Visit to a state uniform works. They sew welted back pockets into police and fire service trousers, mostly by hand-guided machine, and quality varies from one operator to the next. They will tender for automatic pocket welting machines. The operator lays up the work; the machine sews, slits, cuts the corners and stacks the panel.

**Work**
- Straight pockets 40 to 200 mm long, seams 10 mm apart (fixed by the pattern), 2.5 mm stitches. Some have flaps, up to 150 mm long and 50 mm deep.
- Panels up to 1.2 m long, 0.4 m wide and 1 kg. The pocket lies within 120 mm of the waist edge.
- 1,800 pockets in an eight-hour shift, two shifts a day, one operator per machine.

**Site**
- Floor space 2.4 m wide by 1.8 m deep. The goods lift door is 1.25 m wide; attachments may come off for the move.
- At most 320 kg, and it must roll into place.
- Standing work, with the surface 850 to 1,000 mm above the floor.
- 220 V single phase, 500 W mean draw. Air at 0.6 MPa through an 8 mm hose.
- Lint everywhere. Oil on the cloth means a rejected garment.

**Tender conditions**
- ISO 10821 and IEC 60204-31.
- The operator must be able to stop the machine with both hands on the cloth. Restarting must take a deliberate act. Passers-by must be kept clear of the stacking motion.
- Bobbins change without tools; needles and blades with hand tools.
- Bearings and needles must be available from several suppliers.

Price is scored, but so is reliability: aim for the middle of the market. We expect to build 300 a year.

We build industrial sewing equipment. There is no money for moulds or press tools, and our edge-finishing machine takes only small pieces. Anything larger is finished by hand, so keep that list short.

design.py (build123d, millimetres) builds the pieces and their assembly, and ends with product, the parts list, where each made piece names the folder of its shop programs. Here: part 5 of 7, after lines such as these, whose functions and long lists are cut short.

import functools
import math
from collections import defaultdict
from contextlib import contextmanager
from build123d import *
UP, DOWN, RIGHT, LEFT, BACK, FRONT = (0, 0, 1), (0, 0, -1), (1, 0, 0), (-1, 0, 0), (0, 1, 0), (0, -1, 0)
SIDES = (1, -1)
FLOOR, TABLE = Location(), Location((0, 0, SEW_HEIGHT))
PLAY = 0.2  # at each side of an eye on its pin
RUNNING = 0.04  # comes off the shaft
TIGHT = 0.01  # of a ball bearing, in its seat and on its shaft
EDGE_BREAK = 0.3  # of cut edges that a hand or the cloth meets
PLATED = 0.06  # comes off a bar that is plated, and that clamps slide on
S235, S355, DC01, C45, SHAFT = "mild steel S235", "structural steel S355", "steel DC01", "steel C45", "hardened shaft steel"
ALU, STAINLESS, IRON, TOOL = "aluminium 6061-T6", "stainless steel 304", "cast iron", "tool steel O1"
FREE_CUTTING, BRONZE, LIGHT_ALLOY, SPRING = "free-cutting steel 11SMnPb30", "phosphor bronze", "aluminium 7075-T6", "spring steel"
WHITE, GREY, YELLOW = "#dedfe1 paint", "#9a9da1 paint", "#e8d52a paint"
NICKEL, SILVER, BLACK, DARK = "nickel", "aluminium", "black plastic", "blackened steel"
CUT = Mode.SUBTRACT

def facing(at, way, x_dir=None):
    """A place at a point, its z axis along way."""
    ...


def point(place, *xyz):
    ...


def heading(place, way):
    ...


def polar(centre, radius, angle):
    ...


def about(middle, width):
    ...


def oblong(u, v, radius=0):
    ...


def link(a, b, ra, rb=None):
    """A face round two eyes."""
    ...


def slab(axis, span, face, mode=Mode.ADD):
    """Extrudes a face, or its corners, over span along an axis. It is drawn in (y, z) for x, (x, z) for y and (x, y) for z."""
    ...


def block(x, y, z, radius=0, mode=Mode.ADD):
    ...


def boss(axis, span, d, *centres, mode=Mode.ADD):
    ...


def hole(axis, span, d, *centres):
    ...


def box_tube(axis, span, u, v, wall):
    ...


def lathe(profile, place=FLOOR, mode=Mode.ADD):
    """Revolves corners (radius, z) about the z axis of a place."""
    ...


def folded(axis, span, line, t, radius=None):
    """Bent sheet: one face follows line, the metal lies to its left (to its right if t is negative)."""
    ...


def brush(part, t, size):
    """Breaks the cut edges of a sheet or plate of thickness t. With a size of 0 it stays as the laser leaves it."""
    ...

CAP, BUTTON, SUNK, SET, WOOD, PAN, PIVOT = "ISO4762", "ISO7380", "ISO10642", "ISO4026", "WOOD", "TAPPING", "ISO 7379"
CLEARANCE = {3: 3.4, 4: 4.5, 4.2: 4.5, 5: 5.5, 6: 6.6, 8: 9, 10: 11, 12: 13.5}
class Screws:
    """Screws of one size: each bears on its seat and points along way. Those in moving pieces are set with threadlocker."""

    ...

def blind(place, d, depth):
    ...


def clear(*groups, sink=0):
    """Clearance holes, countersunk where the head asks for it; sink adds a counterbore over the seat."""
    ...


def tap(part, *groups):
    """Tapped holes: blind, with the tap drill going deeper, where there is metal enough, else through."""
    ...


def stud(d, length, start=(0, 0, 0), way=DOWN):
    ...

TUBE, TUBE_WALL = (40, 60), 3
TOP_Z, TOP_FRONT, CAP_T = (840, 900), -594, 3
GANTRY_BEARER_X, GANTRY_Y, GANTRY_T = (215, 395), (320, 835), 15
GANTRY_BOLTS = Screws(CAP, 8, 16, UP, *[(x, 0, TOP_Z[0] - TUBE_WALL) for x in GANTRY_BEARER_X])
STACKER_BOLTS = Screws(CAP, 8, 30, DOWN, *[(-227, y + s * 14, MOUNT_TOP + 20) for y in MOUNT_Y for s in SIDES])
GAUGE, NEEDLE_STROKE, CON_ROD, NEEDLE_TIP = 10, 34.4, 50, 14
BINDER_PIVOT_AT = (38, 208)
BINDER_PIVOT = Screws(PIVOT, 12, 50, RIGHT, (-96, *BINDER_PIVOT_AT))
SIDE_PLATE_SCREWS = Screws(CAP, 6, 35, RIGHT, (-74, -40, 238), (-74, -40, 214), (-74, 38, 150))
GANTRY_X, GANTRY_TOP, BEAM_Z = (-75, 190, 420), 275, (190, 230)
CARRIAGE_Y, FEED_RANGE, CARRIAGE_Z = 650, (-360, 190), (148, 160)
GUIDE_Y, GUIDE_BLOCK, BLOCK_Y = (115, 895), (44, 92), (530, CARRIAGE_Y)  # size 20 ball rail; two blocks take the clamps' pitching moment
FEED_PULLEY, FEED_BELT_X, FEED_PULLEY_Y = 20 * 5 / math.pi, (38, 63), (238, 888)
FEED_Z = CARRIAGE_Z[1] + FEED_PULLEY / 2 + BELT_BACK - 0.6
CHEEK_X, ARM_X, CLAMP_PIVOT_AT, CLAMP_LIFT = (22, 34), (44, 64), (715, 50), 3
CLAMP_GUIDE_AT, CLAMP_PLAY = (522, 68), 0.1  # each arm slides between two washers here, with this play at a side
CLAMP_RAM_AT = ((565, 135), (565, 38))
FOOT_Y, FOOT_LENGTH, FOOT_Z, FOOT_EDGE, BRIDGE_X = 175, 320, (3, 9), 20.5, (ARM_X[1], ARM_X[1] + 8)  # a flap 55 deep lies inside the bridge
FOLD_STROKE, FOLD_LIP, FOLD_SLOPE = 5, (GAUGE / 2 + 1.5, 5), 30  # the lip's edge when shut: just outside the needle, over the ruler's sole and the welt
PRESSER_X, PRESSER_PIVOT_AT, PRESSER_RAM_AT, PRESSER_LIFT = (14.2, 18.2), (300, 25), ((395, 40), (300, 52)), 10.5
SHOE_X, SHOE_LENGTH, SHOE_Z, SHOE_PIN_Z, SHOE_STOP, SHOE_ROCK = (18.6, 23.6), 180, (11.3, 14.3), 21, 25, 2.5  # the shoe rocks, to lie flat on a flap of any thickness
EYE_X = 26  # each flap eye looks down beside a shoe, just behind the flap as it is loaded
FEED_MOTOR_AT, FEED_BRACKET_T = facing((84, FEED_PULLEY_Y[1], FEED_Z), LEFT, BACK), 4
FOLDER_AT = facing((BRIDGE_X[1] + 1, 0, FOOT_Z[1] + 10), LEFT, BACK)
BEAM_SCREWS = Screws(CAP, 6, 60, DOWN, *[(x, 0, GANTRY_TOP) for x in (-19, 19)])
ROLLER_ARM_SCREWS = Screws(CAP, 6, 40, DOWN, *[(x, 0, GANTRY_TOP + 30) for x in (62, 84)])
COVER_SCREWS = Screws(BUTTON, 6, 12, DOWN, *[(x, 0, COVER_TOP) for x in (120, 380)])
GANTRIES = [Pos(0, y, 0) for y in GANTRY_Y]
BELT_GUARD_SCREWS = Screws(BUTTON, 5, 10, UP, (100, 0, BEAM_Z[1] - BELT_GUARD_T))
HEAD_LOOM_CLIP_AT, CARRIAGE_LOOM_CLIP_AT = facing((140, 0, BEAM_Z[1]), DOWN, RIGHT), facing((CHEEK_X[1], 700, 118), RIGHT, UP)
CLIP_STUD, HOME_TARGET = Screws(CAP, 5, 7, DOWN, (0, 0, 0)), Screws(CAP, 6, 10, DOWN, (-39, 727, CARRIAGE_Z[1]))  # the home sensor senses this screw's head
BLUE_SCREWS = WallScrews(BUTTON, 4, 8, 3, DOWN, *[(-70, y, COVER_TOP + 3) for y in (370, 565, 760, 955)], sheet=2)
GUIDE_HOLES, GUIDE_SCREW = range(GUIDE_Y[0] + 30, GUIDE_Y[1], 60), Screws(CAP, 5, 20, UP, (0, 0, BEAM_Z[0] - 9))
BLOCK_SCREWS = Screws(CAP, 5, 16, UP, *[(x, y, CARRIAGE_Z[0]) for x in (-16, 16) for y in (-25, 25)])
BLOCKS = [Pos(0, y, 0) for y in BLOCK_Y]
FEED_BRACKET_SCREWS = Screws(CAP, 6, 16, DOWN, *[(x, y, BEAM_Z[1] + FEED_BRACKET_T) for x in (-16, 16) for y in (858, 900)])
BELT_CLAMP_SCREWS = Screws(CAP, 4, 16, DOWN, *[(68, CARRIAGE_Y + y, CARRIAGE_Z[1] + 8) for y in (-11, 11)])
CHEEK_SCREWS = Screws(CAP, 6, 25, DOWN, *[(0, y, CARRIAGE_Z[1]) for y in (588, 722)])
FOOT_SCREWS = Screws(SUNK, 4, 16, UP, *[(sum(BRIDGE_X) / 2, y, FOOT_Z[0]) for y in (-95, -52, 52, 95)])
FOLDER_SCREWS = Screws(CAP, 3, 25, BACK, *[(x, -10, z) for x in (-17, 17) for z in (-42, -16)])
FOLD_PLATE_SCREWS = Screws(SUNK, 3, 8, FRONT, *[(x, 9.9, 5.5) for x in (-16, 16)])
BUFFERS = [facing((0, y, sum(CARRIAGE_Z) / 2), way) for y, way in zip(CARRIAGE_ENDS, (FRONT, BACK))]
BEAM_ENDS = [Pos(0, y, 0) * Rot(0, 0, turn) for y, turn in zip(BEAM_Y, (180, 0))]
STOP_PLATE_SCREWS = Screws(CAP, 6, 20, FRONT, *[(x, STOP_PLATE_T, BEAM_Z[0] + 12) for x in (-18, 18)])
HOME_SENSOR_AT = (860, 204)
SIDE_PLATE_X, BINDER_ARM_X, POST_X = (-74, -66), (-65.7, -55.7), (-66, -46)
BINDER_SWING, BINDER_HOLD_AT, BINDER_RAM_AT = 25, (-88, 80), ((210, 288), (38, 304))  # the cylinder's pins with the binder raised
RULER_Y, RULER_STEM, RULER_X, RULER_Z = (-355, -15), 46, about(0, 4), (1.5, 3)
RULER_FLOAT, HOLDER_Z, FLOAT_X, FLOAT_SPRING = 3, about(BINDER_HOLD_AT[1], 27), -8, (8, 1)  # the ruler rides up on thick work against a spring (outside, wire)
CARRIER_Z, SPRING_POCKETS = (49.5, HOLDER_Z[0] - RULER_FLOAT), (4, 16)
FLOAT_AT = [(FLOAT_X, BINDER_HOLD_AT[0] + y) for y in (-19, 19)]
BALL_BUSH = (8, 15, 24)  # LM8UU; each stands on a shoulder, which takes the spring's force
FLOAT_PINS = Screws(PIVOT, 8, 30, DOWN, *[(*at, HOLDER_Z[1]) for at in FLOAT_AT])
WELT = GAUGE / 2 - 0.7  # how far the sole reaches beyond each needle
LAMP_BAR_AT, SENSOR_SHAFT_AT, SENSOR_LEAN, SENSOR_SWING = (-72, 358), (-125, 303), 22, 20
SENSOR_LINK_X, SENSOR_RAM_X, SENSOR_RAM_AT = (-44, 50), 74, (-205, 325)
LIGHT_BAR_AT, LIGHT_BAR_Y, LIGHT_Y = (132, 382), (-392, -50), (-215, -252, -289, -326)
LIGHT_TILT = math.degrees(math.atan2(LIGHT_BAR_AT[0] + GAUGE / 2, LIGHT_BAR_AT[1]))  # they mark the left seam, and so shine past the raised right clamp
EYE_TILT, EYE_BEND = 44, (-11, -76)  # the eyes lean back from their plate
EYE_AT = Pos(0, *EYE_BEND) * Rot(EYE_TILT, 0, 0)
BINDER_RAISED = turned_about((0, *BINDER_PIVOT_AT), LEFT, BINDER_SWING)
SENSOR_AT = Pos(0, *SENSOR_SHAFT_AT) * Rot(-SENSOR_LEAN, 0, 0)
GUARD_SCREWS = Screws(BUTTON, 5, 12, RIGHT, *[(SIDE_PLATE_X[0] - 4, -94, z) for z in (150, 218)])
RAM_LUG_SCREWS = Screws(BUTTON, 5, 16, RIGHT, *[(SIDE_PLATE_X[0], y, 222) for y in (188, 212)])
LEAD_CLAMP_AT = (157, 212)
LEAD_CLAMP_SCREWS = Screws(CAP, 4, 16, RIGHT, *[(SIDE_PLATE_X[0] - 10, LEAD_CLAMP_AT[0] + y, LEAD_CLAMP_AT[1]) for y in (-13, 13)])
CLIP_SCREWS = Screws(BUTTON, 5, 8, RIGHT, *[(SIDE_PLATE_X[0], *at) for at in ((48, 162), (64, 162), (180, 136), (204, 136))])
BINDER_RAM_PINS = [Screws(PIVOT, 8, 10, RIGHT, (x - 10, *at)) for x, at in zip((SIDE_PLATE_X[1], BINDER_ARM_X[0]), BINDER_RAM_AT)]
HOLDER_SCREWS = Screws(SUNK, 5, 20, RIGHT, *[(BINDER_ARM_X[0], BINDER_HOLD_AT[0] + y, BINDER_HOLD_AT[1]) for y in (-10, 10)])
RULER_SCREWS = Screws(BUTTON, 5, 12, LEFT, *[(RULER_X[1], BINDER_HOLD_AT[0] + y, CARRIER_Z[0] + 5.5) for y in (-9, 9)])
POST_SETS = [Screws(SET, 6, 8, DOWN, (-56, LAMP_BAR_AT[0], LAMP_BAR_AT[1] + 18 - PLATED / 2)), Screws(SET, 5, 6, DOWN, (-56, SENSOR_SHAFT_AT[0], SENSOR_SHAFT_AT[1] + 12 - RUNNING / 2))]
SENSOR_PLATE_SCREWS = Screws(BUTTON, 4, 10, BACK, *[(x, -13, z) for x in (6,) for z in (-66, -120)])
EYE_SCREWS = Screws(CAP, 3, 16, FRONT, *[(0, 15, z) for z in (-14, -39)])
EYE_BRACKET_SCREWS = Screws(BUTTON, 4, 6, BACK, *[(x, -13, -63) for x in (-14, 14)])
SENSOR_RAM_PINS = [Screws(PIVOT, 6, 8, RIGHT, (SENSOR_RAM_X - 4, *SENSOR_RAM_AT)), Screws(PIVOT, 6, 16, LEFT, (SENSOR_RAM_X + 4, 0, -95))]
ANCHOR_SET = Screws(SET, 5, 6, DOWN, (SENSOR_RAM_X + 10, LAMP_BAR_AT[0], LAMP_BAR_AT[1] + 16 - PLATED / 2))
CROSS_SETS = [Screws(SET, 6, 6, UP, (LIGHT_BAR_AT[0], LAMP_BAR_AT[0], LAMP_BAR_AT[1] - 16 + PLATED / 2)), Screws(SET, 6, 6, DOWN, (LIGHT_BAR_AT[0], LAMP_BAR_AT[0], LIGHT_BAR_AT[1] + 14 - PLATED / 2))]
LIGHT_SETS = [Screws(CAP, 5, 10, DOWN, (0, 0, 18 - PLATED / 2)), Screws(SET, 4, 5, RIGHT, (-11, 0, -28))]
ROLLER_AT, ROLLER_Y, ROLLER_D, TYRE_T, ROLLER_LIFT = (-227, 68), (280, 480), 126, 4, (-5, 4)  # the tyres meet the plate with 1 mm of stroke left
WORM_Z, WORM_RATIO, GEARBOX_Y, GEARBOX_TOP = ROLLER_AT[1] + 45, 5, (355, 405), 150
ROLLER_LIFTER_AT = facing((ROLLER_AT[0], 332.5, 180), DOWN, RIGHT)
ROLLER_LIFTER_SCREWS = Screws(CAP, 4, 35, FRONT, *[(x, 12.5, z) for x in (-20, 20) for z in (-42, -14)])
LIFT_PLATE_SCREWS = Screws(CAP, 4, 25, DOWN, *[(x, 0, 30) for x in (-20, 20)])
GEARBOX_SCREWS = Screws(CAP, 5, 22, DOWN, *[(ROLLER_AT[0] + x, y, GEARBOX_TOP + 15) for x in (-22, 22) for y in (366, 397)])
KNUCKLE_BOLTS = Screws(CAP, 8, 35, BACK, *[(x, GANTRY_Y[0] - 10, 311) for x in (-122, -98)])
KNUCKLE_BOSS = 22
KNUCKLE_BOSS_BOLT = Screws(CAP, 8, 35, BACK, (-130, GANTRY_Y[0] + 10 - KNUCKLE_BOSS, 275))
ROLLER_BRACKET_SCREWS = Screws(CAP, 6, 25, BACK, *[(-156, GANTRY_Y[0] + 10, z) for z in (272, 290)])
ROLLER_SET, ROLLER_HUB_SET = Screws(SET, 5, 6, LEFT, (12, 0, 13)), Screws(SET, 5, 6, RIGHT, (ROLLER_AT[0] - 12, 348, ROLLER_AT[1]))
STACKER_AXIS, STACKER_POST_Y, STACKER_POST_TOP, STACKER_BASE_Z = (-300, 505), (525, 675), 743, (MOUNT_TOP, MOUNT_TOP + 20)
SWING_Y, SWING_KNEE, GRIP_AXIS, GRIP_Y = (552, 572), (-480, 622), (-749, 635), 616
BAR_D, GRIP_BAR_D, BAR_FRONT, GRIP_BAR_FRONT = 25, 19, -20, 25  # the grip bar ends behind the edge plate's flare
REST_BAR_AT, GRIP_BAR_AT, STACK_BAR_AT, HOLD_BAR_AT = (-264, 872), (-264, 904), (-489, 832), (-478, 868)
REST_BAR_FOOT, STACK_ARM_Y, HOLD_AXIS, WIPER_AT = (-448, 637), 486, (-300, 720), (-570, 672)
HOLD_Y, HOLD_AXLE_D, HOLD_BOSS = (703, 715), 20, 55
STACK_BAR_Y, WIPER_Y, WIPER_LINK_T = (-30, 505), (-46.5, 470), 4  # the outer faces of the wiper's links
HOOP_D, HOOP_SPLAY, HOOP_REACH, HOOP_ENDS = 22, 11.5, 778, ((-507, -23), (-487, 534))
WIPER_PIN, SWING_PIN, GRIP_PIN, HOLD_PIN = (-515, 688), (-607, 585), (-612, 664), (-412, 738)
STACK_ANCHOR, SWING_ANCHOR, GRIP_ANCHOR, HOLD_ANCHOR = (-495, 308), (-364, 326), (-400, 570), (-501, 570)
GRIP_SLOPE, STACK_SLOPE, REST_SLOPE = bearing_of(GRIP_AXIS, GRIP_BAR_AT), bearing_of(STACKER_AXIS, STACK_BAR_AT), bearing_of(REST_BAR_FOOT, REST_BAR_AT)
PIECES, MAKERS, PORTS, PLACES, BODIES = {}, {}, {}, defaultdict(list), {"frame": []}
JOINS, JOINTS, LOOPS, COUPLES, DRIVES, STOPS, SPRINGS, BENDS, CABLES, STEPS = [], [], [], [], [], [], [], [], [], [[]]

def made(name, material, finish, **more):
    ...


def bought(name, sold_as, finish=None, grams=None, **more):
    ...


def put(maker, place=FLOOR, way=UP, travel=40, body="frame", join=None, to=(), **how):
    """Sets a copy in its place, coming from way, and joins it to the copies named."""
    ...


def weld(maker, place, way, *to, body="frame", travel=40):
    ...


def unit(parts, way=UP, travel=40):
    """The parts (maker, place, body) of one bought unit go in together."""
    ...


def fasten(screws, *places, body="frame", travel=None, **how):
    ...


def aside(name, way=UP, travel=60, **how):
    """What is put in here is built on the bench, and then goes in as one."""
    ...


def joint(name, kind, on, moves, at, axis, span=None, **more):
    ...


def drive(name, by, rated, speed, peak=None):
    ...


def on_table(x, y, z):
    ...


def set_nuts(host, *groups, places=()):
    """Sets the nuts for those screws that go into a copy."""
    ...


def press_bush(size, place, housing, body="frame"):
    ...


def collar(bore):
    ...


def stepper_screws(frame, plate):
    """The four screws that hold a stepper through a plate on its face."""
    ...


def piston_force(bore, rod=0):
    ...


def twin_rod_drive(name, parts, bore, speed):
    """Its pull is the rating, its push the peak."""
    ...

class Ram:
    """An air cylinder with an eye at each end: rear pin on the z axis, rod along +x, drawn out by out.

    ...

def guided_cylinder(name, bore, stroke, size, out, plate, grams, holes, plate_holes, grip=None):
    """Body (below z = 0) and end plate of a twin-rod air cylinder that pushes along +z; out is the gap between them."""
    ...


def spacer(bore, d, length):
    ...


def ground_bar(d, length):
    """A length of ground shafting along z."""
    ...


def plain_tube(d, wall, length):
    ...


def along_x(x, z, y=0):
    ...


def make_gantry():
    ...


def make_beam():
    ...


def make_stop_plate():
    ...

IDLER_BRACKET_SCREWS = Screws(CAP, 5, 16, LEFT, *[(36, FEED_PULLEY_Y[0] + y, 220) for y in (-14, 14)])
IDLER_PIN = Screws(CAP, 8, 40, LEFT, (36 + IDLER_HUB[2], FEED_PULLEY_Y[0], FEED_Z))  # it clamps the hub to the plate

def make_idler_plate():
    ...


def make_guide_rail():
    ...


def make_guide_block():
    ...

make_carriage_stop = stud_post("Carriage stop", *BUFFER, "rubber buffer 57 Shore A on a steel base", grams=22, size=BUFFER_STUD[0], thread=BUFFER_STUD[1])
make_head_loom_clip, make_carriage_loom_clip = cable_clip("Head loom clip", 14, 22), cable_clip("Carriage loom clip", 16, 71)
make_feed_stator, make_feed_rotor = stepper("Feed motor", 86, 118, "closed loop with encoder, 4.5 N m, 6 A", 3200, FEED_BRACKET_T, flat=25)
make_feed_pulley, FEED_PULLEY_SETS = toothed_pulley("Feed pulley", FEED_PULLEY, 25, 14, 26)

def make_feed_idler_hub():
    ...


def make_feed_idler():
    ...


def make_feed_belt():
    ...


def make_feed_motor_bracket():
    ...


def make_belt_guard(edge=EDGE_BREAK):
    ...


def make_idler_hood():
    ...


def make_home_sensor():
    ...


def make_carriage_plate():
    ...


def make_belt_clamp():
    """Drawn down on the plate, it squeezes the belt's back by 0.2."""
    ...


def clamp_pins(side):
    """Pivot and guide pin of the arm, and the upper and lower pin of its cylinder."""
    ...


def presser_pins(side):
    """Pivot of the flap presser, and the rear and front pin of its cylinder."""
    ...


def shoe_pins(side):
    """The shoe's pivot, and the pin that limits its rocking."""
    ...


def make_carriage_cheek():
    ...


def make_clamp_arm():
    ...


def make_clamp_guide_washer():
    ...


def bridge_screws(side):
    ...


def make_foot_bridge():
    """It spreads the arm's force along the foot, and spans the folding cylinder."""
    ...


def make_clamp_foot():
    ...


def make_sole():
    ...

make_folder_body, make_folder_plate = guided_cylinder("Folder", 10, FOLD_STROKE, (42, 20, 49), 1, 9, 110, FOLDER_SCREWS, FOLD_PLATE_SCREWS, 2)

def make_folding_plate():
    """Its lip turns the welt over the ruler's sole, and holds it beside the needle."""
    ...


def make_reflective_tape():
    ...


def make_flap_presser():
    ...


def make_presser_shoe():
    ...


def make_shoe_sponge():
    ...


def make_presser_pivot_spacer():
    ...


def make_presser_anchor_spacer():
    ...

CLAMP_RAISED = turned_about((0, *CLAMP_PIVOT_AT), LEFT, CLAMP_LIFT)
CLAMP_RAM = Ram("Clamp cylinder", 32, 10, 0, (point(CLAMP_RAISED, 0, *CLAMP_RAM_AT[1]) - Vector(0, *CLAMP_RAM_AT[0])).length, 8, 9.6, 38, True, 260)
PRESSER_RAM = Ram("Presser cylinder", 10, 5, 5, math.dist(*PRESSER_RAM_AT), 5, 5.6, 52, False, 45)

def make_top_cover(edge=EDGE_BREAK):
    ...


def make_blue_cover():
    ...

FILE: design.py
def build_presser(side, clamp, presser):
    raised, flip, shoe = TABLE * CLAMP_RAISED, side < 0, f"{presser} shoe"
    up, (pivot, anchor, crank) = heading(raised, UP), presser_pins(side)
    put(make_presser_pivot_spacer, raised * facing((side * ARM_X[0], *PRESSER_PIVOT_AT), (-side, 0, 0)), up, body=clamp)
    with aside(presser, up):
        bar = put(make_presser_shoe, raised * Pos(-sum(SHOE_X) * flip, 0, 0), body=shoe)
        put(make_shoe_sponge, raised * Pos(side * sum(SHOE_X) / 2, FOOT_Y, 0) * Rot(0, 0, 90), -up, 10, shoe, "glue", [bar])
        blade = put(make_flap_presser, raised * Pos(-sum(PRESSER_X) * flip, 0, 0), (-side, 0, 0), 10, presser)
        fasten(shoe_pins(side), raised, body=shoe)
    STOPS.extend({"joint": shoe, "at": s * SHOE_ROCK, "between": [BODIES[shoe][-1], blade]} for s in SIDES)
    fasten(pivot, raised, body=clamp)
    put(make_presser_anchor_spacer, raised * facing((side * ARM_X[0], *PRESSER_RAM_AT[0]), (-side, 0, 0)), up, body=clamp)
    joint(presser, "hinge", clamp, presser, point(raised, side * 16, *PRESSER_PIVOT_AT), LEFT, (0, PRESSER_LIFT), after={"feed": FEED_RANGE[0]})
    joint(shoe, "hinge", presser, shoe, point(raised, side * 16, FOOT_Y, SHOE_PIN_Z), LEFT, (-SHOE_ROCK, SHOE_ROCK), after={"feed": FEED_RANGE[0], presser: PRESSER_LIFT}, holds_by="load")
    PRESSER_RAM.fit(presser, *[point(raised, side * (ARM_X[0] - 22), *at) for at in PRESSER_RAM_AT], RIGHT, clamp, presser, point(raised, 0, *PRESSER_PIVOT_AT), 90, up)
    fasten(anchor, raised, body=clamp)
    fasten(crank, raised, body=presser)


def build_clamp(side, name):
    raised, outward, flip = TABLE * CLAMP_RAISED, (side, 0, 0), side < 0
    clamp, fold = f"{name} clamp", f"{name} folding plate"
    foot_at = raised * Pos(0, FOOT_Y, 0) * Rot(0, 0, 180 * flip)
    up, (hinge, guide, upper, lower) = heading(raised, UP), clamp_pins(side)
    x = side * (CHEEK_X[1] + 5)
    joint(clamp, "hinge", "carriage", clamp, on_table(side * sum(ARM_X) / 2, *CLAMP_PIVOT_AT), RIGHT, (0, CLAMP_LIFT))
    CLAMP_RAM.fit(clamp, on_table(x, *CLAMP_RAM_AT[0]), point(raised, x, *CLAMP_RAM_AT[1]), RIGHT, "carriage", clamp, on_table(0, *CLAMP_PIVOT_AT), 30, outward, 80)
    fasten(upper, TABLE, body="carriage")
    put(make_clamp_guide_washer, TABLE * facing((side * CHEEK_X[1], *CLAMP_GUIDE_AT), outward), outward, body="carriage")
    with aside(clamp, outward):
        arm = put(make_clamp_arm, raised * Pos(-sum(ARM_X) * flip, 0, 0), body=clamp)
        press_bush((12, 16, 39.8), raised * facing((side * (CHEEK_X[1] + 0.1), *CLAMP_PIVOT_AT), outward), arm, clamp)
        with aside(f"{name} foot", -up, 50):
            foot = put(make_clamp_foot, foot_at, body=clamp)
            with aside(fold, up):
                folder = unit([(make_folder_body, foot_at * FOLDER_AT, clamp), (make_folder_plate, foot_at * FOLDER_AT, fold)])
                plate = put(make_folding_plate, foot_at, -up, body=fold)
                fasten(FOLD_PLATE_SCREWS, foot_at * FOLDER_AT, body=fold)
                put(make_reflective_tape, foot_at, up, 10, fold, "glue", [plate])
            fasten(FOLDER_SCREWS, foot_at * FOLDER_AT, body=clamp)
            put(make_foot_bridge, raised * Pos(-sum(BRIDGE_X) * flip, 0, 0), up, body=clamp)
            fasten(FOOT_SCREWS, foot_at, body=clamp)
            put(make_sole, foot_at, -up, body=clamp, join="glue", to=[foot])
        fasten(bridge_screws(side), raised, body=clamp)
        build_presser(side, clamp, f"{name} flap presser")
    fasten(hinge, TABLE, body="carriage")
    put(make_clamp_guide_washer, TABLE * facing((side * (ARM_X[1] + CLAMP_PLAY), *CLAMP_GUIDE_AT), outward), outward, body="carriage")
    fasten(guide, TABLE, body="carriage")
    fasten(lower, raised, body=clamp)
    joint(fold, "slide", clamp, fold, (foot_at * FOLDER_AT).position, (-side, 0, 0), (0, FOLD_STROKE))
    twin_rod_drive(fold, folder, 10, 100)


def build_carriage():
    for y in GANTRY_Y:
        put(make_gantry, TABLE * Pos(0, y, 0), UP, 100)
        fasten(GANTRY_BOLTS, Pos(0, y, 0), travel=80)
    with aside("feed unit", BACK, 850):
        put(make_beam, TABLE)
        _, *runners = unit([(make_guide_rail, TABLE, "frame"), *[(make_guide_block, TABLE * place, "carriage") for place in BLOCKS]], DOWN)
        for y in GUIDE_HOLES:  # the blocks are slid off the screws that they cover
            fasten(GUIDE_SCREW, TABLE * Pos(0, y, 0), **({"aside": dict.fromkeys(runners, (0, -240, 0))} if BLOCK_Y[0] - 55 < y < BLOCK_Y[1] + 55 else {}))
        stops = [put(make_stop_plate, TABLE * end, heading(end, BACK)) for end in BEAM_ENDS]
        fasten(STOP_PLATE_SCREWS.at(*BEAM_ENDS), TABLE)
        put(make_idler_plate, TABLE, RIGHT)
        fasten(IDLER_BRACKET_SCREWS, TABLE)
        idler_at = along_x(36, FEED_Z, FEED_PULLEY_Y[0])
        _, idler = unit([(make_feed_idler_hub, idler_at, "frame"), (make_feed_idler, idler_at, "feed idler")], RIGHT)
        fasten(IDLER_PIN, TABLE)
        with aside("feed motor", RIGHT):
            put(make_feed_motor_bracket, TABLE)
            motor = unit([(make_feed_stator, TABLE * FEED_MOTOR_AT, "frame"), (make_feed_rotor, TABLE * FEED_MOTOR_AT, "feed pulley")], RIGHT)
            fasten(stepper_screws(86, FEED_BRACKET_T), TABLE * FEED_MOTOR_AT)
            pulley_at = TABLE * facing((36, FEED_PULLEY_Y[1], FEED_Z), RIGHT, FRONT)
            pulley = put(make_feed_pulley, pulley_at, LEFT, body="feed pulley")
            for screws in FEED_PULLEY_SETS:
                fasten(screws, pulley_at, body="feed pulley")
        fasten(FEED_BRACKET_SCREWS, TABLE)
        feed_belt = put(make_feed_belt, TABLE, in_place="threaded")
        with aside("carriage", DOWN):
            put(make_carriage_plate, TABLE, body="carriage")
            for side in SIDES:
                put(make_carriage_cheek, TABLE * Pos(-sum(CHEEK_X) * (side < 0), 0, 0), DOWN, body="carriage")
                fasten(CHEEK_SCREWS, TABLE * Pos(side * sum(CHEEK_X) / 2, 0, 0), body="carriage")
            fasten(HOME_TARGET, TABLE, body="carriage")
            buffers = [put(make_carriage_stop, TABLE * place, heading(place, UP), body="carriage") for place in BUFFERS]
        fasten(BLOCK_SCREWS, *[TABLE * place for place in BLOCKS], body="carriage", travel=120)
        grip = put(make_belt_clamp, TABLE, RIGHT, 50, "carriage")
        fasten(BELT_CLAMP_SCREWS, TABLE, body="carriage")
        put(make_home_sensor, TABLE * facing((-30, *HOME_SENSOR_AT), LEFT, DOWN), LEFT)
        joint("feed", "slide", "frame", "carriage", on_table(0, CARRIAGE_Y, 178), BACK, FEED_RANGE)
        for side, name in zip(SIDES, ("right", "left")):
            build_clamp(side, name)
    gantries = [TABLE * place for place in GANTRIES]
    fasten(BEAM_SCREWS, *gantries)
    with aside("belt guard", path=[(0, 0, -1), (0, -95, 0), (40, 0, 0), (0, 0, -40), (25, 0, 0), (0, 92, 0), (0, 0, -60), (0, 810, 0)]):
        weld(make_idler_hood, TABLE, LEFT, put(make_belt_guard, TABLE))
    fasten(BELT_GUARD_SCREWS, *gantries, travel=110)
    put(make_head_loom_clip, gantries[0] * HEAD_LOOM_CLIP_AT, DOWN, 110)
    put(make_carriage_loom_clip, TABLE * CARRIAGE_LOOM_CLIP_AT, RIGHT, 10, "carriage")
    for name, y in zip(("feed idler", "feed pulley"), FEED_PULLEY_Y):
        joint(name, "hinge", "frame", name, on_table(50, y, FEED_Z), RIGHT)
    STOPS.extend({"joint": "feed", "at": end, "between": [buffer, stop]} for end, buffer, stop in zip(FEED_RANGE, buffers, stops))
    COUPLES.append({"follows": "feed pulley", "drive": "feed", "ratio": 360 / (math.pi * FEED_PULLEY), "between": [pulley, grip], "belt": feed_belt})
    COUPLES.append({"follows": "feed idler", "drive": "feed pulley", "between": [idler, pulley], "belt": feed_belt})
    # While sewing, the feed's speed swings 60 % about its mean in step with the needles: 3000 stitches of 2.5 mm a minute ask 230 N at most, and move the cloth 0.9 mm under them.
    drive("feed", motor, 3 / (FEED_PULLEY / 2000), 750, 4.5 / (FEED_PULLEY / 2000))  # running and holding torque
    with aside("top cover", UP, 160):
        set_nuts(put(make_top_cover, TABLE), BLUE_SCREWS, places=[TABLE])
    fasten(COVER_SCREWS, *gantries)
    put(make_blue_cover, TABLE)
    fasten(BLUE_SCREWS, TABLE)


# ---------------------------------------------------------------- binder, flap sensors and marking lights


@made("Side plate", S235, "#8f9aa8 steel")
def make_side_plate():
    with BuildPart() as p:
        slab("x", SIDE_PLATE_X, [(224, 116, 4), (224, 236, 4), (-104, 250, 4), (-104, 104, 4), (-62, 104, 3), (-62, 138, 4), (20, 138, 4), (20, 116, 3)])
        hole("x", SIDE_PLATE_X, 5, (86, 193), (116, 168))  # M5
        clear(BINDER_PIVOT, SIDE_PLATE_SCREWS, RAM_LUG_SCREWS)
        tap(p, GUARD_SCREWS, LEAD_CLAMP_SCREWS, CLIP_SCREWS)
    return p.part


@made("Lead clamp", ALU, SILVER)
def make_lead_clamp():
    (y, z), x = LEAD_CLAMP_AT, SIDE_PLATE_X[0]
    with BuildPart() as p:
        block((x - 10, x), about(y, 45), about(z, 20))
        clear(LEAD_CLAMP_SCREWS)
    return p.part


@made("Nose guard", STAINLESS, "#b4c0d2 steel")
def make_nose_guard():
    with BuildPart() as p:
        slab("x", (SIDE_PLATE_X[0] - 4, SIDE_PLATE_X[0]), [(-84, 108, 4), (-84, 280, 10), (-150, 282, 16), (-188, 205, 150), (-176, 112, 8)])
        clear(GUARD_SCREWS)
    return p.part


@made("Side plate spacer", FREE_CUTTING, NICKEL)
def make_side_plate_spacer():
    return spacer(6.6, 14, 20)


@made("Pivot cap", FREE_CUTTING, DARK)
def make_pivot_cap():
    return spacer(12, 32, 22)


@made("Lamp post", ALU, SILVER)
def make_lamp_post():
    (y, z), (shaft_y, shaft_z) = LAMP_BAR_AT, SENSOR_SHAFT_AT
    with BuildPart() as p:
        slab("x", POST_X, [(-28, 204, 4), (-28, 250, 4), (y + 17, 256, 8), (y + 17, z + 24, 4), (y - 17, z + 24, 4), (y - 17, shaft_z + 15, 6),
                           (shaft_y - 15, shaft_z + 15, 10), (shaft_y - 15, shaft_z - 15, 10), (y - 17, shaft_z - 19, 6), (y - 17, 215, 8), (-55, 204, 8)])
        hole("x", POST_X, 20, LAMP_BAR_AT)
        hole("x", POST_X, 12, SENSOR_SHAFT_AT)
        clear(SIDE_PLATE_SCREWS)
        tap(p, *POST_SETS)
    return p.part


@made("Binder cylinder lug", S235, NICKEL)
def make_binder_cylinder_lug():
    y, z = BINDER_RAM_AT[0]
    with BuildPart() as p:
        slab("x", (SIDE_PLATE_X[1], SIDE_PLATE_X[1] + 10), [(177, 211, 4), (y + 13, 211, 4), (y + 13, z + 13, 11), (y - 13, z + 13, 11), (y - 13, 250, 10), (177, 234, 4)])
        tap(p, RAM_LUG_SCREWS, BINDER_RAM_PINS[0])
    return p.part


@made("Binder arm", S235, NICKEL)
def make_binder_arm():
    crank, (y, z) = point(BINDER_RAISED.inverse(), 0, *BINDER_RAM_AT[1]), BINDER_HOLD_AT
    with BuildPart() as p:
        slab("x", BINDER_ARM_X, link(BINDER_PIVOT_AT, (y + 8, z + 2), 15, 11))
        slab("x", BINDER_ARM_X, link(BINDER_PIVOT_AT, (crank.Y, crank.Z), 17, 11))
        slab("x", BINDER_ARM_X, oblong(about(y, 42), about(z, 24), 5))
        hole("x", BINDER_ARM_X, 16, BINDER_PIVOT_AT)
        clear(HOLDER_SCREWS)
        tap(p, BINDER_RAM_PINS[1].at(BINDER_RAISED.inverse()))
    return p.part


def eye_window():
    """The left flap eye looks through it."""
    return oblong(about(-EYE_X, 10), (BINDER_HOLD_AT[0] - 16, BINDER_HOLD_AT[0] + 10), 4.5)


@made("Ruler holder", ALU, SILVER)
def make_ruler_holder():
    y = BINDER_HOLD_AT[0]
    with BuildPart() as p:
        slab("z", HOLDER_Z, [(BINDER_ARM_X[1], y - 20), (-36, y - 30, 8), (3, y - 30, 6), (3, y + 30, 6), (-20, y + 30, 8), (BINDER_ARM_X[1], y + 20)])
        slab("z", HOLDER_Z, eye_window(), CUT)
        hole("z", HOLDER_Z, CLEARANCE[FLOAT_PINS.d], *FLOAT_AT)
        hole("z", (HOLDER_Z[1] - BALL_BUSH[2], HOLDER_Z[1]), BALL_BUSH[1] - TIGHT, *FLOAT_AT)
        hole("z", (HOLDER_Z[0], HOLDER_Z[0] + SPRING_POCKETS[1]), FLOAT_SPRING[0] + 0.6, (FLOAT_X, y))
        tap(p, HOLDER_SCREWS)
    return p.part


@bought("Ball bush", "linear ball bush LM8UU, 8 x 15 x 24", "steel", 15, material="steel")
def make_ball_bush():
    return spacer(*BALL_BUSH)


@made("Ruler carrier", ALU, SILVER)
def make_ruler_carrier():
    y, top = BINDER_HOLD_AT[0], CARRIER_Z[1]
    with BuildPart() as p:
        block(about(FLOAT_X, 12), about(y, 52), CARRIER_Z)
        hole("z", (top - SPRING_POCKETS[0], top), FLOAT_SPRING[0] + 0.6, (FLOAT_X, y))
        tap(p, FLOAT_PINS, RULER_SCREWS)
    return p.part


FLOAT_SPRING_LENGTH = sum(SPRING_POCKETS) + RULER_FLOAT


@made("Ruler spring", SPRING, "steel")
def make_ruler_spring():
    return plain_tube(*FLOAT_SPRING, FLOAT_SPRING_LENGTH)


@made("Ruler stem", STAINLESS, "stainless steel")
def make_ruler_stem(edge=EDGE_BREAK):
    (y0, y1), y, z = RULER_Y, BINDER_HOLD_AT[0], CARRIER_Z[1]
    with BuildPart() as p:
        slab("x", RULER_X, [(y0 + 6, RULER_Z[1]), (y1, RULER_Z[1]), (y1, 14, 4), (y + 20, RULER_STEM, 10), (y + 20, z - 1, 4), (y - 20, z - 1, 4), (y - 28, RULER_STEM, 10), (y0 + 6, RULER_STEM, 6)])
        brush(p, RULER_X[1] - RULER_X[0], edge)
        clear(RULER_SCREWS)
    return p.part


@made("Ruler sole", STAINLESS, "stainless steel")
def make_ruler_sole(edge=EDGE_BREAK):
    with BuildPart() as p:
        block(about(0, GAUGE + 2 * WELT), (RULER_Y[0] - 8, 4), RULER_Z, 1)
        for s in SIDES:  # the needles sew through these slots
            slab("z", RULER_Z, link((s * GAUGE / 2, -0.5), (s * GAUGE / 2, 8), 1.6), CUT)
        brush(p, RULER_Z[1] - RULER_Z[0], edge)
    return p.part


BINDER_RAM = Ram("Binder cylinder", 32, 40, 0, math.dist(*BINDER_RAM_AT), 8, 9.3, 88, True, 420)
SENSOR_PIN = point(SENSOR_AT, 0, 0, -95)
SENSOR_RAM = Ram("Sensor cylinder", 16, 25, 25, math.dist(SENSOR_RAM_AT, (SENSOR_PIN.Y, SENSOR_PIN.Z)), 6, 7.6, 58, False, 80)


@made("Lamp bar", C45, NICKEL)
def make_lamp_bar():
    return ground_bar(20 - PLATED, 216)


@made("Light bar", C45, NICKEL)
def make_light_bar():
    return ground_bar(16 - PLATED, LIGHT_BAR_Y[1] - LIGHT_BAR_Y[0])


@made("Sensor shaft", SHAFT, "chrome")
def make_sensor_shaft():
    return ground_bar(12 - RUNNING, 128)


@made("Sensor link", ALU, "#e4e4e6 aluminium")
def make_sensor_link():
    with BuildPart() as p:
        slab("x", (0, 12), [(-11, 14, 8), (-11, -128), (8, -128, 6), (13, -20, 40), (13, 14, 10)])
        hole("x", (0, 12), 12)
        tap(p, SENSOR_PLATE_SCREWS, SENSOR_RAM_PINS[1].at(Pos(-SENSOR_LINK_X[1], 0, 0)))
    return p.part


@made("Sensor pin spacer", FREE_CUTTING, NICKEL)
def make_sensor_pin_spacer():
    return spacer(6.1, 12, 8)


@made("Sensor plate", DC01, DARK)
def make_sensor_plate():
    with BuildPart() as p:
        slab("y", (-13, -11), oblong((SENSOR_LINK_X[0], SENSOR_LINK_X[1] + 12), (-128, -56), 4))
        clear(SENSOR_PLATE_SCREWS.at(*[Pos(x, 0, 0) for x in SENSOR_LINK_X]), EYE_BRACKET_SCREWS)
    return p.part


EYES = [EYE_AT * Pos(s * EYE_X, 0, 0) for s in SIDES]


@made("Eye bracket", S235, DARK)
def make_eye_bracket():
    tip = point(EYE_AT, 0, 0, -47)
    with BuildPart() as p:
        folded("x", about(0, 2 * EYE_X + 11), [(EYE_BEND[0], -56), EYE_BEND, (tip.Y, tip.Z)], 3)
        tap(p, EYE_BRACKET_SCREWS, EYE_SCREWS.at(*EYES))
    return p.part


@bought("Flap eye", "reflex photoelectric sensor 24 V", BLACK, 20)
def make_flap_eye():
    with BuildPart() as p:
        slab("y", (3, 15), oblong(about(0, 11), (-45, -8), 2))
        boss("z", (-49, -45), 8, (0, 9))
        clear(EYE_SCREWS)
    return p.part


@made("Sensor cylinder anchor", ALU, SILVER)
def make_sensor_cylinder_anchor():
    x = about(SENSOR_RAM_X + 10, 12)
    with BuildPart() as p:
        slab("x", x, link(LAMP_BAR_AT, SENSOR_RAM_AT, 18, 10))
        hole("x", x, 20, LAMP_BAR_AT)
        tap(p, SENSOR_RAM_PINS[0], ANCHOR_SET)
    return p.part


@made("Cross clamp", ALU, SILVER)
def make_cross_clamp():
    with BuildPart() as p:
        block(about(LIGHT_BAR_AT[0], 30), about(LAMP_BAR_AT[0], 36), (LAMP_BAR_AT[1] - 18, LIGHT_BAR_AT[1] + 16), 3)
        hole("x", about(LIGHT_BAR_AT[0], 30), 20, LAMP_BAR_AT)
        hole("y", about(LAMP_BAR_AT[0], 36), 16, LIGHT_BAR_AT)
        tap(p, *CROSS_SETS)
    return p.part


@made("Light holder", ALU, SILVER)
def make_light_holder():
    with BuildPart() as p:
        slab("y", about(0, 20), [(-13, -38, 2), (13, -38, 2), (13, 16, 6), (-13, 16, 6)])
        hole("y", about(0, 20), 16)
        blind(facing((0, 0, -38), DOWN), 12, 22)
        tap(p, *LIGHT_SETS)
    return p.part


@bought("Marking light", "class 2 cross-line laser module 12 x 36, 5 V 1 mW", BLACK, 14)
def make_marking_light():
    with BuildPart() as p:
        lathe([(0, -18), (6, -18), (6, -38), (7.5, -38), (7.5, -54), (3, -54), (3, -52), (0, -52)])
    return p.part


@bought("Moving light", "motorised marking light with class 2 laser, 42 mm stepper 24 V, with clamp for a 16 mm bar", "#d3d6db paint", 520)
def make_moving_light():
    with BuildPart() as p:
        slab("y", (-392, -346), oblong(about(0, 44), (-30, 20), 3))
        hole("y", (-392, -346), 16 - PLATED)
        boss("z", (-46, -30), 15, (0, -369))
        slab("y", (-440, -392), oblong(about(0, 42), about(-6, 42), 5))
        slab("x", (-21, -17), [(-440, -26), (-440, 14), (-476, 18, 14), (-476, -22, 14)])
    return p.part

def build_binder():
    raised = TABLE * BINDER_RAISED
    with aside("binder", LEFT, 90):
        arm = put(make_binder_arm, raised, body="binder")
        press_bush((12, 16, 19.6), along_x(SIDE_PLATE_X[1] + PLAY, BINDER_PIVOT_AT[1], BINDER_PIVOT_AT[0]), arm, "binder")
        holder, up = put(make_ruler_holder, raised, RIGHT, body="binder"), heading(raised, UP)
        fasten(HOLDER_SCREWS, raised, body="binder")
        guides = [put(make_ball_bush, raised * seat * Pos(0, 0, -BALL_BUSH[2]), up, 26, "binder", "press", [holder]) for seat in FLOAT_PINS.places]
        seat = raised * Pos(FLOAT_X, BINDER_HOLD_AT[0], CARRIER_Z[1] - SPRING_POCKETS[0])
        spring = put(make_ruler_spring, seat, -up, 25, "binder")
        carrier = put(make_ruler_carrier, raised, -up, 15, "ruler")
        fasten(FLOAT_PINS, raised, body="ruler")
        STOPS.extend({"joint": "ruler float", "at": at, "between": pair} for at, pair in ((0, [BODIES["ruler"][-1], guides[-1]]), (RULER_FLOAT, [carrier, holder])))
        with aside("ruler", RIGHT):
            weld(make_ruler_sole, raised, -up, put(make_ruler_stem, raised, body="ruler"), body="ruler")
        fasten(RULER_SCREWS, raised, body="ruler")
    put(make_lamp_post, TABLE, LEFT)
    put(make_side_plate_spacer, along_x(POST_X[0], 150, 38), LEFT)
    with aside("side plate", LEFT):
        put(make_side_plate, TABLE)
        put(make_binder_cylinder_lug, TABLE, RIGHT)
        fasten(RAM_LUG_SCREWS, TABLE)
        put(make_nose_guard, TABLE, LEFT)
        fasten(GUARD_SCREWS, TABLE)
        put(make_lead_clamp, TABLE, LEFT)
        for screws in (LEAD_CLAMP_SCREWS, CLIP_SCREWS):
            fasten(screws, TABLE)
    fasten(SIDE_PLATE_SCREWS, TABLE)
    put(make_pivot_cap, along_x(SIDE_PLATE_X[0] - 22, BINDER_PIVOT_AT[1], BINDER_PIVOT_AT[0]), LEFT)
    fasten(BINDER_PIVOT, TABLE)
    joint("binder", "hinge", "frame", "binder", on_table(-56, *BINDER_PIVOT_AT), RIGHT, (0, BINDER_SWING))
    joint("ruler float", "slide", "binder", "ruler", point(raised, FLOAT_X, *BINDER_HOLD_AT), up, (0, RULER_FLOAT))
    SPRINGS.append({"copy": spring, "from": ["ruler", seat.position], "to": ["binder", point(seat, 0, 0, FLOAT_SPRING_LENGTH)]})
    BINDER_RAM.fit("binder", *[on_table(SIDE_PLATE_X[1] - 4.85, *at) for at in BINDER_RAM_AT], LEFT, "frame", "binder", on_table(0, *BINDER_PIVOT_AT), 90, UP)
    fasten(BINDER_RAM_PINS[0], TABLE)
    fasten(BINDER_RAM_PINS[1], TABLE, body="binder")


def build_lights():
    at, swing = TABLE * SENSOR_AT, "flap sensors"
    with aside(swing, FRONT):
        for x in SENSOR_LINK_X:
            put(make_sensor_link, at * Pos(x, 0, 0), body=swing)
        put(make_sensor_plate, at, heading(at, FRONT), body=swing)
        fasten(SENSOR_PLATE_SCREWS, *[at * Pos(x, 0, 0) for x in SENSOR_LINK_X], body=swing)
        put(make_eye_bracket, at, heading(at, BACK), body=swing)
        fasten(EYE_BRACKET_SCREWS, at, body=swing)
        for eye in EYES:
            put(make_flap_eye, at * eye, heading(at * eye, BACK), body=swing)
            fasten(EYE_SCREWS, at * eye, body=swing)
    collars = [at * facing((x, 0, 0), RIGHT, UP) for x in (SENSOR_LINK_X[0] + 12 + PLAY, SENSOR_LINK_X[1] - 10 - PLAY)]
    for place in collars:
        put(collar(12)[0], place)
    put(make_sensor_shaft, along_x(POST_X[0], SENSOR_SHAFT_AT[1], SENSOR_SHAFT_AT[0]), LEFT, 135)
    fasten(collar(12)[1], *collars)
    put(make_lamp_bar, along_x(POST_X[0], LAMP_BAR_AT[1], LAMP_BAR_AT[0]), RIGHT)
    for screws in POST_SETS:
        fasten(screws, TABLE)
    put(make_sensor_cylinder_anchor, TABLE, RIGHT, 90)
    fasten(ANCHOR_SET, TABLE)
    joint(swing, "hinge", "frame", swing, on_table(0, *SENSOR_SHAFT_AT), LEFT, (0, SENSOR_SWING))
    SENSOR_RAM.fit(swing, on_table(SENSOR_RAM_X, *SENSOR_RAM_AT), on_table(SENSOR_RAM_X, SENSOR_PIN.Y, SENSOR_PIN.Z), LEFT, "frame", swing, on_table(0, *SENSOR_SHAFT_AT), 90, DOWN)
    put(make_sensor_pin_spacer, at * facing((SENSOR_LINK_X[1] + 12, 0, -95), RIGHT), FRONT, body=swing)
    fasten(SENSOR_RAM_PINS[0], TABLE)
    fasten(SENSOR_RAM_PINS[1], at, body=swing)
    put(make_cross_clamp, TABLE, RIGHT)
    bar = put(make_light_bar, TABLE * facing((LIGHT_BAR_AT[0], LIGHT_BAR_Y[0], LIGHT_BAR_AT[1]), BACK), FRONT, 50)
    for screws in CROSS_SETS:
        fasten(screws, TABLE)
    aimed = TABLE * Pos(LIGHT_BAR_AT[0], 0, LIGHT_BAR_AT[1])
    for y in LIGHT_Y:
        place = aimed * Pos(0, y, 0) * Rot(0, LIGHT_TILT, 0)
        put(make_light_holder, place, FRONT, 200)
        put(make_marking_light, place, heading(place, DOWN), 25)
        for screws in LIGHT_SETS:
            fasten(screws, place)
    put(make_moving_light, aimed * Rot(0, LIGHT_TILT, 0), FRONT, 55, join="clamp", to=[bar])


# ---------------------------------------------------------------- outfeed rollers


@made("Roller arm", S235, NICKEL)
def make_roller_arm():
    top = GANTRY_TOP
    with BuildPart() as p:
        slab("y", about(GANTRY_Y[0], 20), [(-138, 293, 12), (36, 293, 5), (36, top), (96, top), (96, top + 30, 4), (48, top + 30, 5), (30, 329, 8), (-138, 329, 12)])
        clear(KNUCKLE_BOLTS, ROLLER_ARM_SCREWS.at(Pos(0, GANTRY_Y[0], 0)))
    return p.part


@made("Roller knuckle", S235, NICKEL)
def make_roller_knuckle():
    with BuildPart() as p:
        slab("y", (GANTRY_Y[0] + 10, GANTRY_Y[0] + 25), [(-168, 260, 5), (-126, 260, 6), (-108, 288, 10), (-82, 290, 8), (-82, 335, 8), (-168, 335, 8)])
        clear(ROLLER_BRACKET_SCREWS)
        tap(p, KNUCKLE_BOLTS, KNUCKLE_BOSS_BOLT)
    return p.part


@made("Knuckle boss", FREE_CUTTING, NICKEL)
def make_knuckle_boss():
    return spacer(CLEARANCE[8], 26, KNUCKLE_BOSS)


@made("Roller bracket", S235, NICKEL)
def make_roller_bracket():
    with BuildPart() as p:
        slab("y", (GANTRY_Y[0] + 25, GANTRY_Y[0] + 37), [(-266, 183, 4), (-192, 183, 6), (-144, 258, 10), (-144, 303, 4), (-240, 278, 8)])
        hole("y", (GANTRY_Y[0] + 25, GANTRY_Y[0] + 37), 5, (-183, 284), (-196, 272), (-227, 263), (-179, 246))  # M5, for clips
        tap(p, ROLLER_BRACKET_SCREWS, ROLLER_LIFTER_SCREWS.at(ROLLER_LIFTER_AT))
    return p.part


make_roller_lifter_body, make_roller_lifter_plate = guided_cylinder("Roller lifter", 12, 10, (52, 25, 52), 5, 10, 260, ROLLER_LIFTER_SCREWS, LIFT_PLATE_SCREWS, 15)


@made("Lift plate", ALU, SILVER)
def make_lift_plate():
    with BuildPart() as p:
        block((-285, -195), (318, GEARBOX_Y[1] + 3), (GEARBOX_TOP, GEARBOX_TOP + 15), 6)
        clear(GEARBOX_SCREWS, LIFT_PLATE_SCREWS.at(ROLLER_LIFTER_AT))
    return p.part


ROLLER_DRIVE = "stepper motor 57 x 76 mm, 2 N m, 2.8 A, with 5:1 worm gearbox, hollow shaft 12"
WORM_AT = facing((ROLLER_AT[0] - 35, sum(GEARBOX_Y) / 2, WORM_Z), RIGHT, BACK)


@bought("Roller gearbox", ROLLER_DRIVE, "#c9cacc paint", 520, threads=GEARBOX_SCREWS.threads(15))
def make_roller_gearbox():
    x, z = ROLLER_AT
    with BuildPart() as p:
        slab("y", GEARBOX_Y, [(x - 35, z - 34, 12), (x + 31, z - 34, 12), (x + 31, GEARBOX_TOP), (x - 35, GEARBOX_TOP)])
        hole("y", GEARBOX_Y, 24.1, ROLLER_AT)
        hole("y", about(sum(GEARBOX_Y) / 2, 16.4), 58, ROLLER_AT)
        lathe([(0, 0), (4.1, 0), (4.1, 14), (18, 14), (18, 56), (0, 56)], WORM_AT, CUT)
        tap(p, GEARBOX_SCREWS)
    return p.part


@bought("Roller motor", ROLLER_DRIVE, DARK, 950)
def make_roller_motor():
    with BuildPart() as p:
        block(about(0, 57), about(0, 57), (-76, -62), 4)
        block(about(0, 55), about(0, 55), (-62, -12), 9)
        block(about(0, 57), about(0, 57), (-12, 0), 4)
        hole("z", (-70, 0), 8.1)
    return p.part


@bought("Roller worm", ROLLER_DRIVE, "steel", 290)
def make_roller_worm():
    with BuildPart() as p:
        lathe([(0, -69.9), (4, -69.9), (4, 14.2), (17, 14.2), (17, 55.8), (0, 55.8)])
    return p.part


@bought("Roller worm wheel", ROLLER_DRIVE, "bronze", 420, threads=ROLLER_HUB_SET.threads())
def make_roller_worm_wheel():
    with BuildPart() as p:
        boss("y", (GEARBOX_Y[0] - 14, GEARBOX_Y[1] + 3), 24, ROLLER_AT)
        boss("y", about(sum(GEARBOX_Y) / 2, 16), 55, ROLLER_AT)
        hole("y", (300, 450), 12, ROLLER_AT)
        tap(p, ROLLER_HUB_SET)
    return p.part


@made("Roller shaft", C45, DARK)
def make_roller_shaft():
    return ground_bar(12, ROLLER_Y[1] - ROLLER_Y[0] + 36)


@made("Roller", ALU, "#9c9da2 aluminium")
def make_roller():
    r = ROLLER_D / 2 - TYRE_T
    with BuildPart() as p:
        lathe([(6, -5), (r - 0.5, -5), (r, -4.5), (r, 4.5), (r - 0.5, 5), (13, 5), (13, 18.5), (12.5, 19), (6, 19)])
        tap(p, ROLLER_SET)
    return p.part


@made("Roller tyre", "rubber NBR", "black rubber")
def make_roller_tyre():
    with BuildPart() as p:
        boss("z", (-4, 4), ROLLER_D)
        hole("z", (-4, 4), ROLLER_D - 2 * TYRE_T + 0.1)
    return p.part


def build_rollers():
    x, z = ROLLER_AT
    put(make_roller_arm, TABLE)
    fasten(ROLLER_ARM_SCREWS, TABLE * Pos(0, GANTRY_Y[0], 0))
    with aside("roller unit", LEFT, 150):
        put(make_roller_knuckle, TABLE)
        put(make_roller_bracket, TABLE, BACK)
        fasten(ROLLER_BRACKET_SCREWS, TABLE)
        put(make_knuckle_boss, TABLE * KNUCKLE_BOSS_BOLT.places[0] * Pos(0, 0, -KNUCKLE_BOSS), FRONT)
        fasten(KNUCKLE_BOSS_BOLT, TABLE)
        lifter = unit([(make_roller_lifter_body, TABLE * ROLLER_LIFTER_AT, "frame"), (make_roller_lifter_plate, TABLE * ROLLER_LIFTER_AT, "roller lift")], FRONT)
        fasten(ROLLER_LIFTER_SCREWS, TABLE * ROLLER_LIFTER_AT)
        with aside("roller drive", DOWN):
            _, motor, worm, wheel = unit([(make_roller_gearbox, TABLE, "roller lift"), (make_roller_motor, TABLE * WORM_AT, "roller lift"),
                                          (make_roller_worm, TABLE * WORM_AT, "roller worm"), (make_roller_worm_wheel, TABLE, "rollers")])
            put(make_lift_plate, TABLE, body="roller lift")
            fasten(GEARBOX_SCREWS, TABLE, body="roller lift")
        fasten(LIFT_PLATE_SCREWS, TABLE * ROLLER_LIFTER_AT, body="roller lift")
        put(make_roller_shaft, TABLE * facing((x, ROLLER_Y[0] - 18, z), BACK), FRONT, 170, "rollers")
        fasten(ROLLER_HUB_SET, TABLE, body="rollers")
        for y, way in zip(ROLLER_Y, (BACK, FRONT)):
            place = TABLE * facing((x, y, z), way, LEFT)
            roller = put(make_roller, place, -Vector(way), 45, "rollers")
            fasten(ROLLER_SET, place, body="rollers", travel=60)
            put(make_roller_tyre, place, -Vector(way), 30, "rollers", "glue", [roller])
    fasten(KNUCKLE_BOLTS, TABLE)
    joint("roller lift", "slide", "frame", "roller lift", (TABLE * ROLLER_LIFTER_AT).position, UP, ROLLER_LIFT)
    joint("rollers", "hinge", "roller lift", "rollers", on_table(x, sum(ROLLER_Y) / 2, z), BACK)
    joint("roller worm", "hinge", "roller lift", "roller worm", (TABLE * WORM_AT).position, RIGHT)
    COUPLES.append({"follows": "roller worm", "drive": "rollers", "ratio": WORM_RATIO, "between": [worm, wheel], "unit": True})
    drive("roller lift", lifter, 2 * piston_force(12, 6), 100)  # its pull; it is pressed down at 0.2 MPa, which with its weight gives the nip
    drive("rollers", (motor, worm), 1.1 * WORM_RATIO * 0.7, 720, 2 * WORM_RATIO * 0.7)  # running and holding torque, at 70 % in the worm


# ---------------------------------------------------------------- stacker


def spot(xz, y):
    return Vector(xz[0], y, xz[1])


def pin(d, length, xz, y, way):
    return Screws(PIVOT, d, length, way, spot(xz, y))


def along(xz, y, slope):
    """A place whose z runs up a slanted arm, and whose y is the machine's."""
    return Location(spot(xz, y)) * Rot(0, 90 - slope, 0)


WIPER_PINS = pin(8, 10, STACK_ANCHOR, WIPER_Y[1], BACK), pin(8, 10, WIPER_PIN, WIPER_Y[1] + 10, FRONT)
SWING_PINS = pin(8, 10, SWING_PIN, SWING_Y[1] + 10, FRONT), pin(8, 10, SWING_ANCHOR, SWING_Y[1] + 10, FRONT)
GRIP_PINS = pin(6, 8, GRIP_ANCHOR, SWING_Y[1] + 40, FRONT), pin(6, 8, GRIP_PIN, GRIP_Y - 12, BACK)
HOLD_PINS = pin(6, 8, HOLD_ANCHOR, HOLD_Y[1] + 8, FRONT), pin(6, 8, HOLD_PIN, HOLD_Y[1] + 8, FRONT)
GRIP_PIVOT, WIPER_PIVOT = pin(12, 50, GRIP_AXIS, SWING_Y[1] - 49.8, BACK), pin(6, 5, STACK_BAR_AT, WIPER_Y[0] - 0.5, BACK)
GRIP_ARM_AT, STACK_ARM_AT = along(GRIP_AXIS, GRIP_Y, GRIP_SLOPE), along(STACKER_AXIS, STACK_ARM_Y, STACK_SLOPE)
GRIP_COLLAR_SCREW = Screws(CAP, 6, 20, RIGHT, (-20 - GRIP_BAR_D / 2, 0, 9))
VALVE_PLATE_SCREWS = Screws(BUTTON, 5, 12, BACK, spot((-445, 599), SWING_Y[0] - 3), spot((-392, 565), SWING_Y[0] - 3))
STACKER_VALVE_SCREWS = Screws(BUTTON, 4, 10, BACK, spot((-460, 520), SWING_Y[0] - 3), spot((-405, 520), SWING_Y[0] - 3))
REAR_LINK_Y, WIPER_BUSH_SEAT = (WIPER_Y[1] - 8, WIPER_Y[1]), 27.95
WIPER_SCREWS = Screws(CAP, 5, 16, BACK, spot(WIPER_AT, WIPER_Y[0])), Screws(CAP, 5, 20, FRONT, spot(WIPER_AT, WIPER_Y[1]))
HOOP_WAY = Vector(*polar((0, 0), 1, 180 + HOOP_SPLAY))
HOOP_SETS = [Screws(SET, 6, 6, DOWN, Vector(*end, STACK_BAR_AT[1] + HOOP_D / 2 + 6) + HOOP_WAY * 14) for end in HOOP_ENDS]
CLAMP_BORE = BAR_D + 0.5  # with room for the bar's coat
CLAMP_SETS = Screws(SET, 6, 6, UP, *[(STACK_BAR_AT[0], y, STACK_BAR_AT[1] - BAR_D / 2 - 6) for y in (-24.5, -15.5)])
STACK_REGULATOR_AT = facing((STACK_ANCHOR[0] - 19, 490, STACK_ANCHOR[1] - 2), LEFT, (0, 0.5, 0.87))
STACKER_HANDLE_AT = facing((-338, 490, sum(STACKER_BASE_Z) / 2), FRONT)
SWING_RAM = Ram("Stacker cylinder", 25, 100, 100, math.dist(SWING_PIN, SWING_ANCHOR), 8, 9.6, 185, False, 450)
WIPER_RAM = Ram("Wiper cylinder", 25, 40, 0, math.dist(WIPER_PIN, STACK_ANCHOR), 8, 9.6, 175, False, 400)
GRIP_RAM = Ram("Grip cylinder", 20, 100, 0, math.dist(GRIP_PIN, GRIP_ANCHOR), 6, 7.6, 168, False, 260)
HOLD_RAM = Ram("Hold cylinder", 20, 75, 5, math.dist(HOLD_PIN, HOLD_ANCHOR), 6, 7.6, 140, False, 230)


@made("Stacker base", S235, WHITE)
def make_stacker_base():
    with BuildPart() as p:
        slab("z", STACKER_BASE_Z, [(-350, 490, 4), (-209, 490, 4), (-209, 720, 4), (-350, 720, 4), (-350, 692, 6), (-390, 692, 4), (-390, 548, 4), (-350, 548, 6)])
        clear(STACKER_BOLTS)
        tap(p, Screws(CAP, 8, 12, DOWN, (0, 0, 0)).at(STACKER_HANDLE_AT))
    return p.part


@bought("Stacker handle", "cylindrical handle 18 x 55 with stud M8", BLACK, 25, material="PA6", threads=stud(8, 12))
def make_stacker_handle():
    with BuildPart() as p:
        lathe([(0, -12), (4, -12), (4, 0), (9, 0), (9, 55, 3), (0, 55)])
    return p.part


@made("Stacker skirt", S235, WHITE)
def make_stacker_skirt():
    with BuildPart() as p:
        folded("z", (180, STACKER_BASE_Z[0]), [(-310, 556), (-386, 556), (-386, 686), (-310, 686)], -3)
    return p.part


def stacker_post(y):
    with BuildPart() as p:
        box_tube("z", (STACKER_BASE_Z[1], STACKER_POST_TOP), about(STACKER_AXIS[0], 50), about(y, 50), TUBE_WALL)
        hole("y", about(y, 50), 16.2, STACKER_AXIS)
    return p.part


@made("Front stacker post", S235, WHITE)
def make_front_stacker_post():
    return stacker_post(STACKER_POST_Y[0])


@made("Rear stacker post", S235, WHITE)
def make_rear_stacker_post():
    with BuildPart() as p:
        add(stacker_post(STACKER_POST_Y[1]))
        hole("y", about(STACKER_POST_Y[1], 50), 32.2, HOLD_AXIS)
    return p.part


@made("Stacker post cap", S235, WHITE)
def make_stacker_post_cap():
    with BuildPart() as p:
        block(about(0, 50), about(0, 50), (0, CAP_T), 4.5)
    return p.part


@made("Stack anchor", S235, WHITE)
def make_stack_anchor():
    x, z = STACK_ANCHOR
    with BuildPart() as p:
        slab("y", (WIPER_Y[1] + 10, STACKER_POST_Y[0] - 25), [(x - 19, z - 15, 4), (STACKER_AXIS[0] + 10, 326, 3), (STACKER_AXIS[0] + 10, 356, 3), (x - 19, z + 8, 3)])
        tap(p, WIPER_PINS[0], Screws(CAP, 5, 6, DOWN, (0, 0, 0)).at(STACK_REGULATOR_AT))
    return p.part


@bought("Stack regulator", "miniature pressure regulator with gauge, 4 mm ports, M5 stud", NICKEL, 95, threads=stud(5, 6))
def make_stack_regulator():
    with BuildPart() as p:
        lathe([(0, -6), (2.5, -6), (2.5, 0), (5, 0), (5, 12), (9, 12), (9, 18), (12, 18), (12, 44), (8, 44), (8, 62), (0, 62)])
        lathe([(0, 0), (5, 0), (5, 22), (13, 22), (13, 36), (11, 36), (11, 34), (0, 34)], facing((0, 0, 31), RIGHT))
    return p.part


@made("Swing anchor", S235, WHITE)
def make_swing_anchor():
    x, z = SWING_ANCHOR
    with BuildPart() as p:
        slab("y", (SWING_Y[1] - 10, SWING_Y[1]), [(x - 16, STACKER_BASE_Z[1]), (x + 22, STACKER_BASE_Z[1]), (x + 11, z + 11, 9), (x - 11, z + 11, 9)])
        tap(p, SWING_PINS[1])
    return p.part


@made("Hold anchor", S235, WHITE)
def make_hold_anchor():
    y, knee = (700, HOLD_Y[1]), (HOLD_ANCHOR[0], HOLD_ANCHOR[1] - 12)
    with BuildPart() as p:
        slab("y", y, link((STACKER_AXIS[0] - 3, 545), knee, 16, 11))
        slab("y", y, link(knee, HOLD_ANCHOR, 11, 9))
        tap(p, HOLD_PINS[0])
    return p.part


@made("Stacker shaft", SHAFT, "steel")
def make_stacker_shaft():
    return ground_bar(16 - RUNNING, 254)


@made("Swing frame", S235, WHITE)
def make_swing_frame(edge=EDGE_BREAK):
    seat = [polar(polar(REST_BAR_FOOT, depth, REST_SLOPE + 180), s * 15, REST_SLOPE + 90) for depth, s in ((0, 1), (0, -1), (34, -1), (34, 1))]
    with BuildPart() as p:
        slab("y", SWING_Y, link(GRIP_AXIS, SWING_KNEE, 13))
        slab("y", SWING_Y, link(SWING_KNEE, STACKER_AXIS, 17, 15))
        slab("y", SWING_Y, link((SWING_PIN[0], 626), SWING_PIN, 12))
        slab("y", SWING_Y, seat)
        boss("y", SWING_Y, 46, GRIP_AXIS, STACKER_AXIS)
        brush(p, SWING_Y[1] - SWING_Y[0], edge)
        hole("y", SWING_Y, 32.2, GRIP_AXIS, STACKER_AXIS)
        tap(p, SWING_PINS[0], VALVE_PLATE_SCREWS)
    return p.part
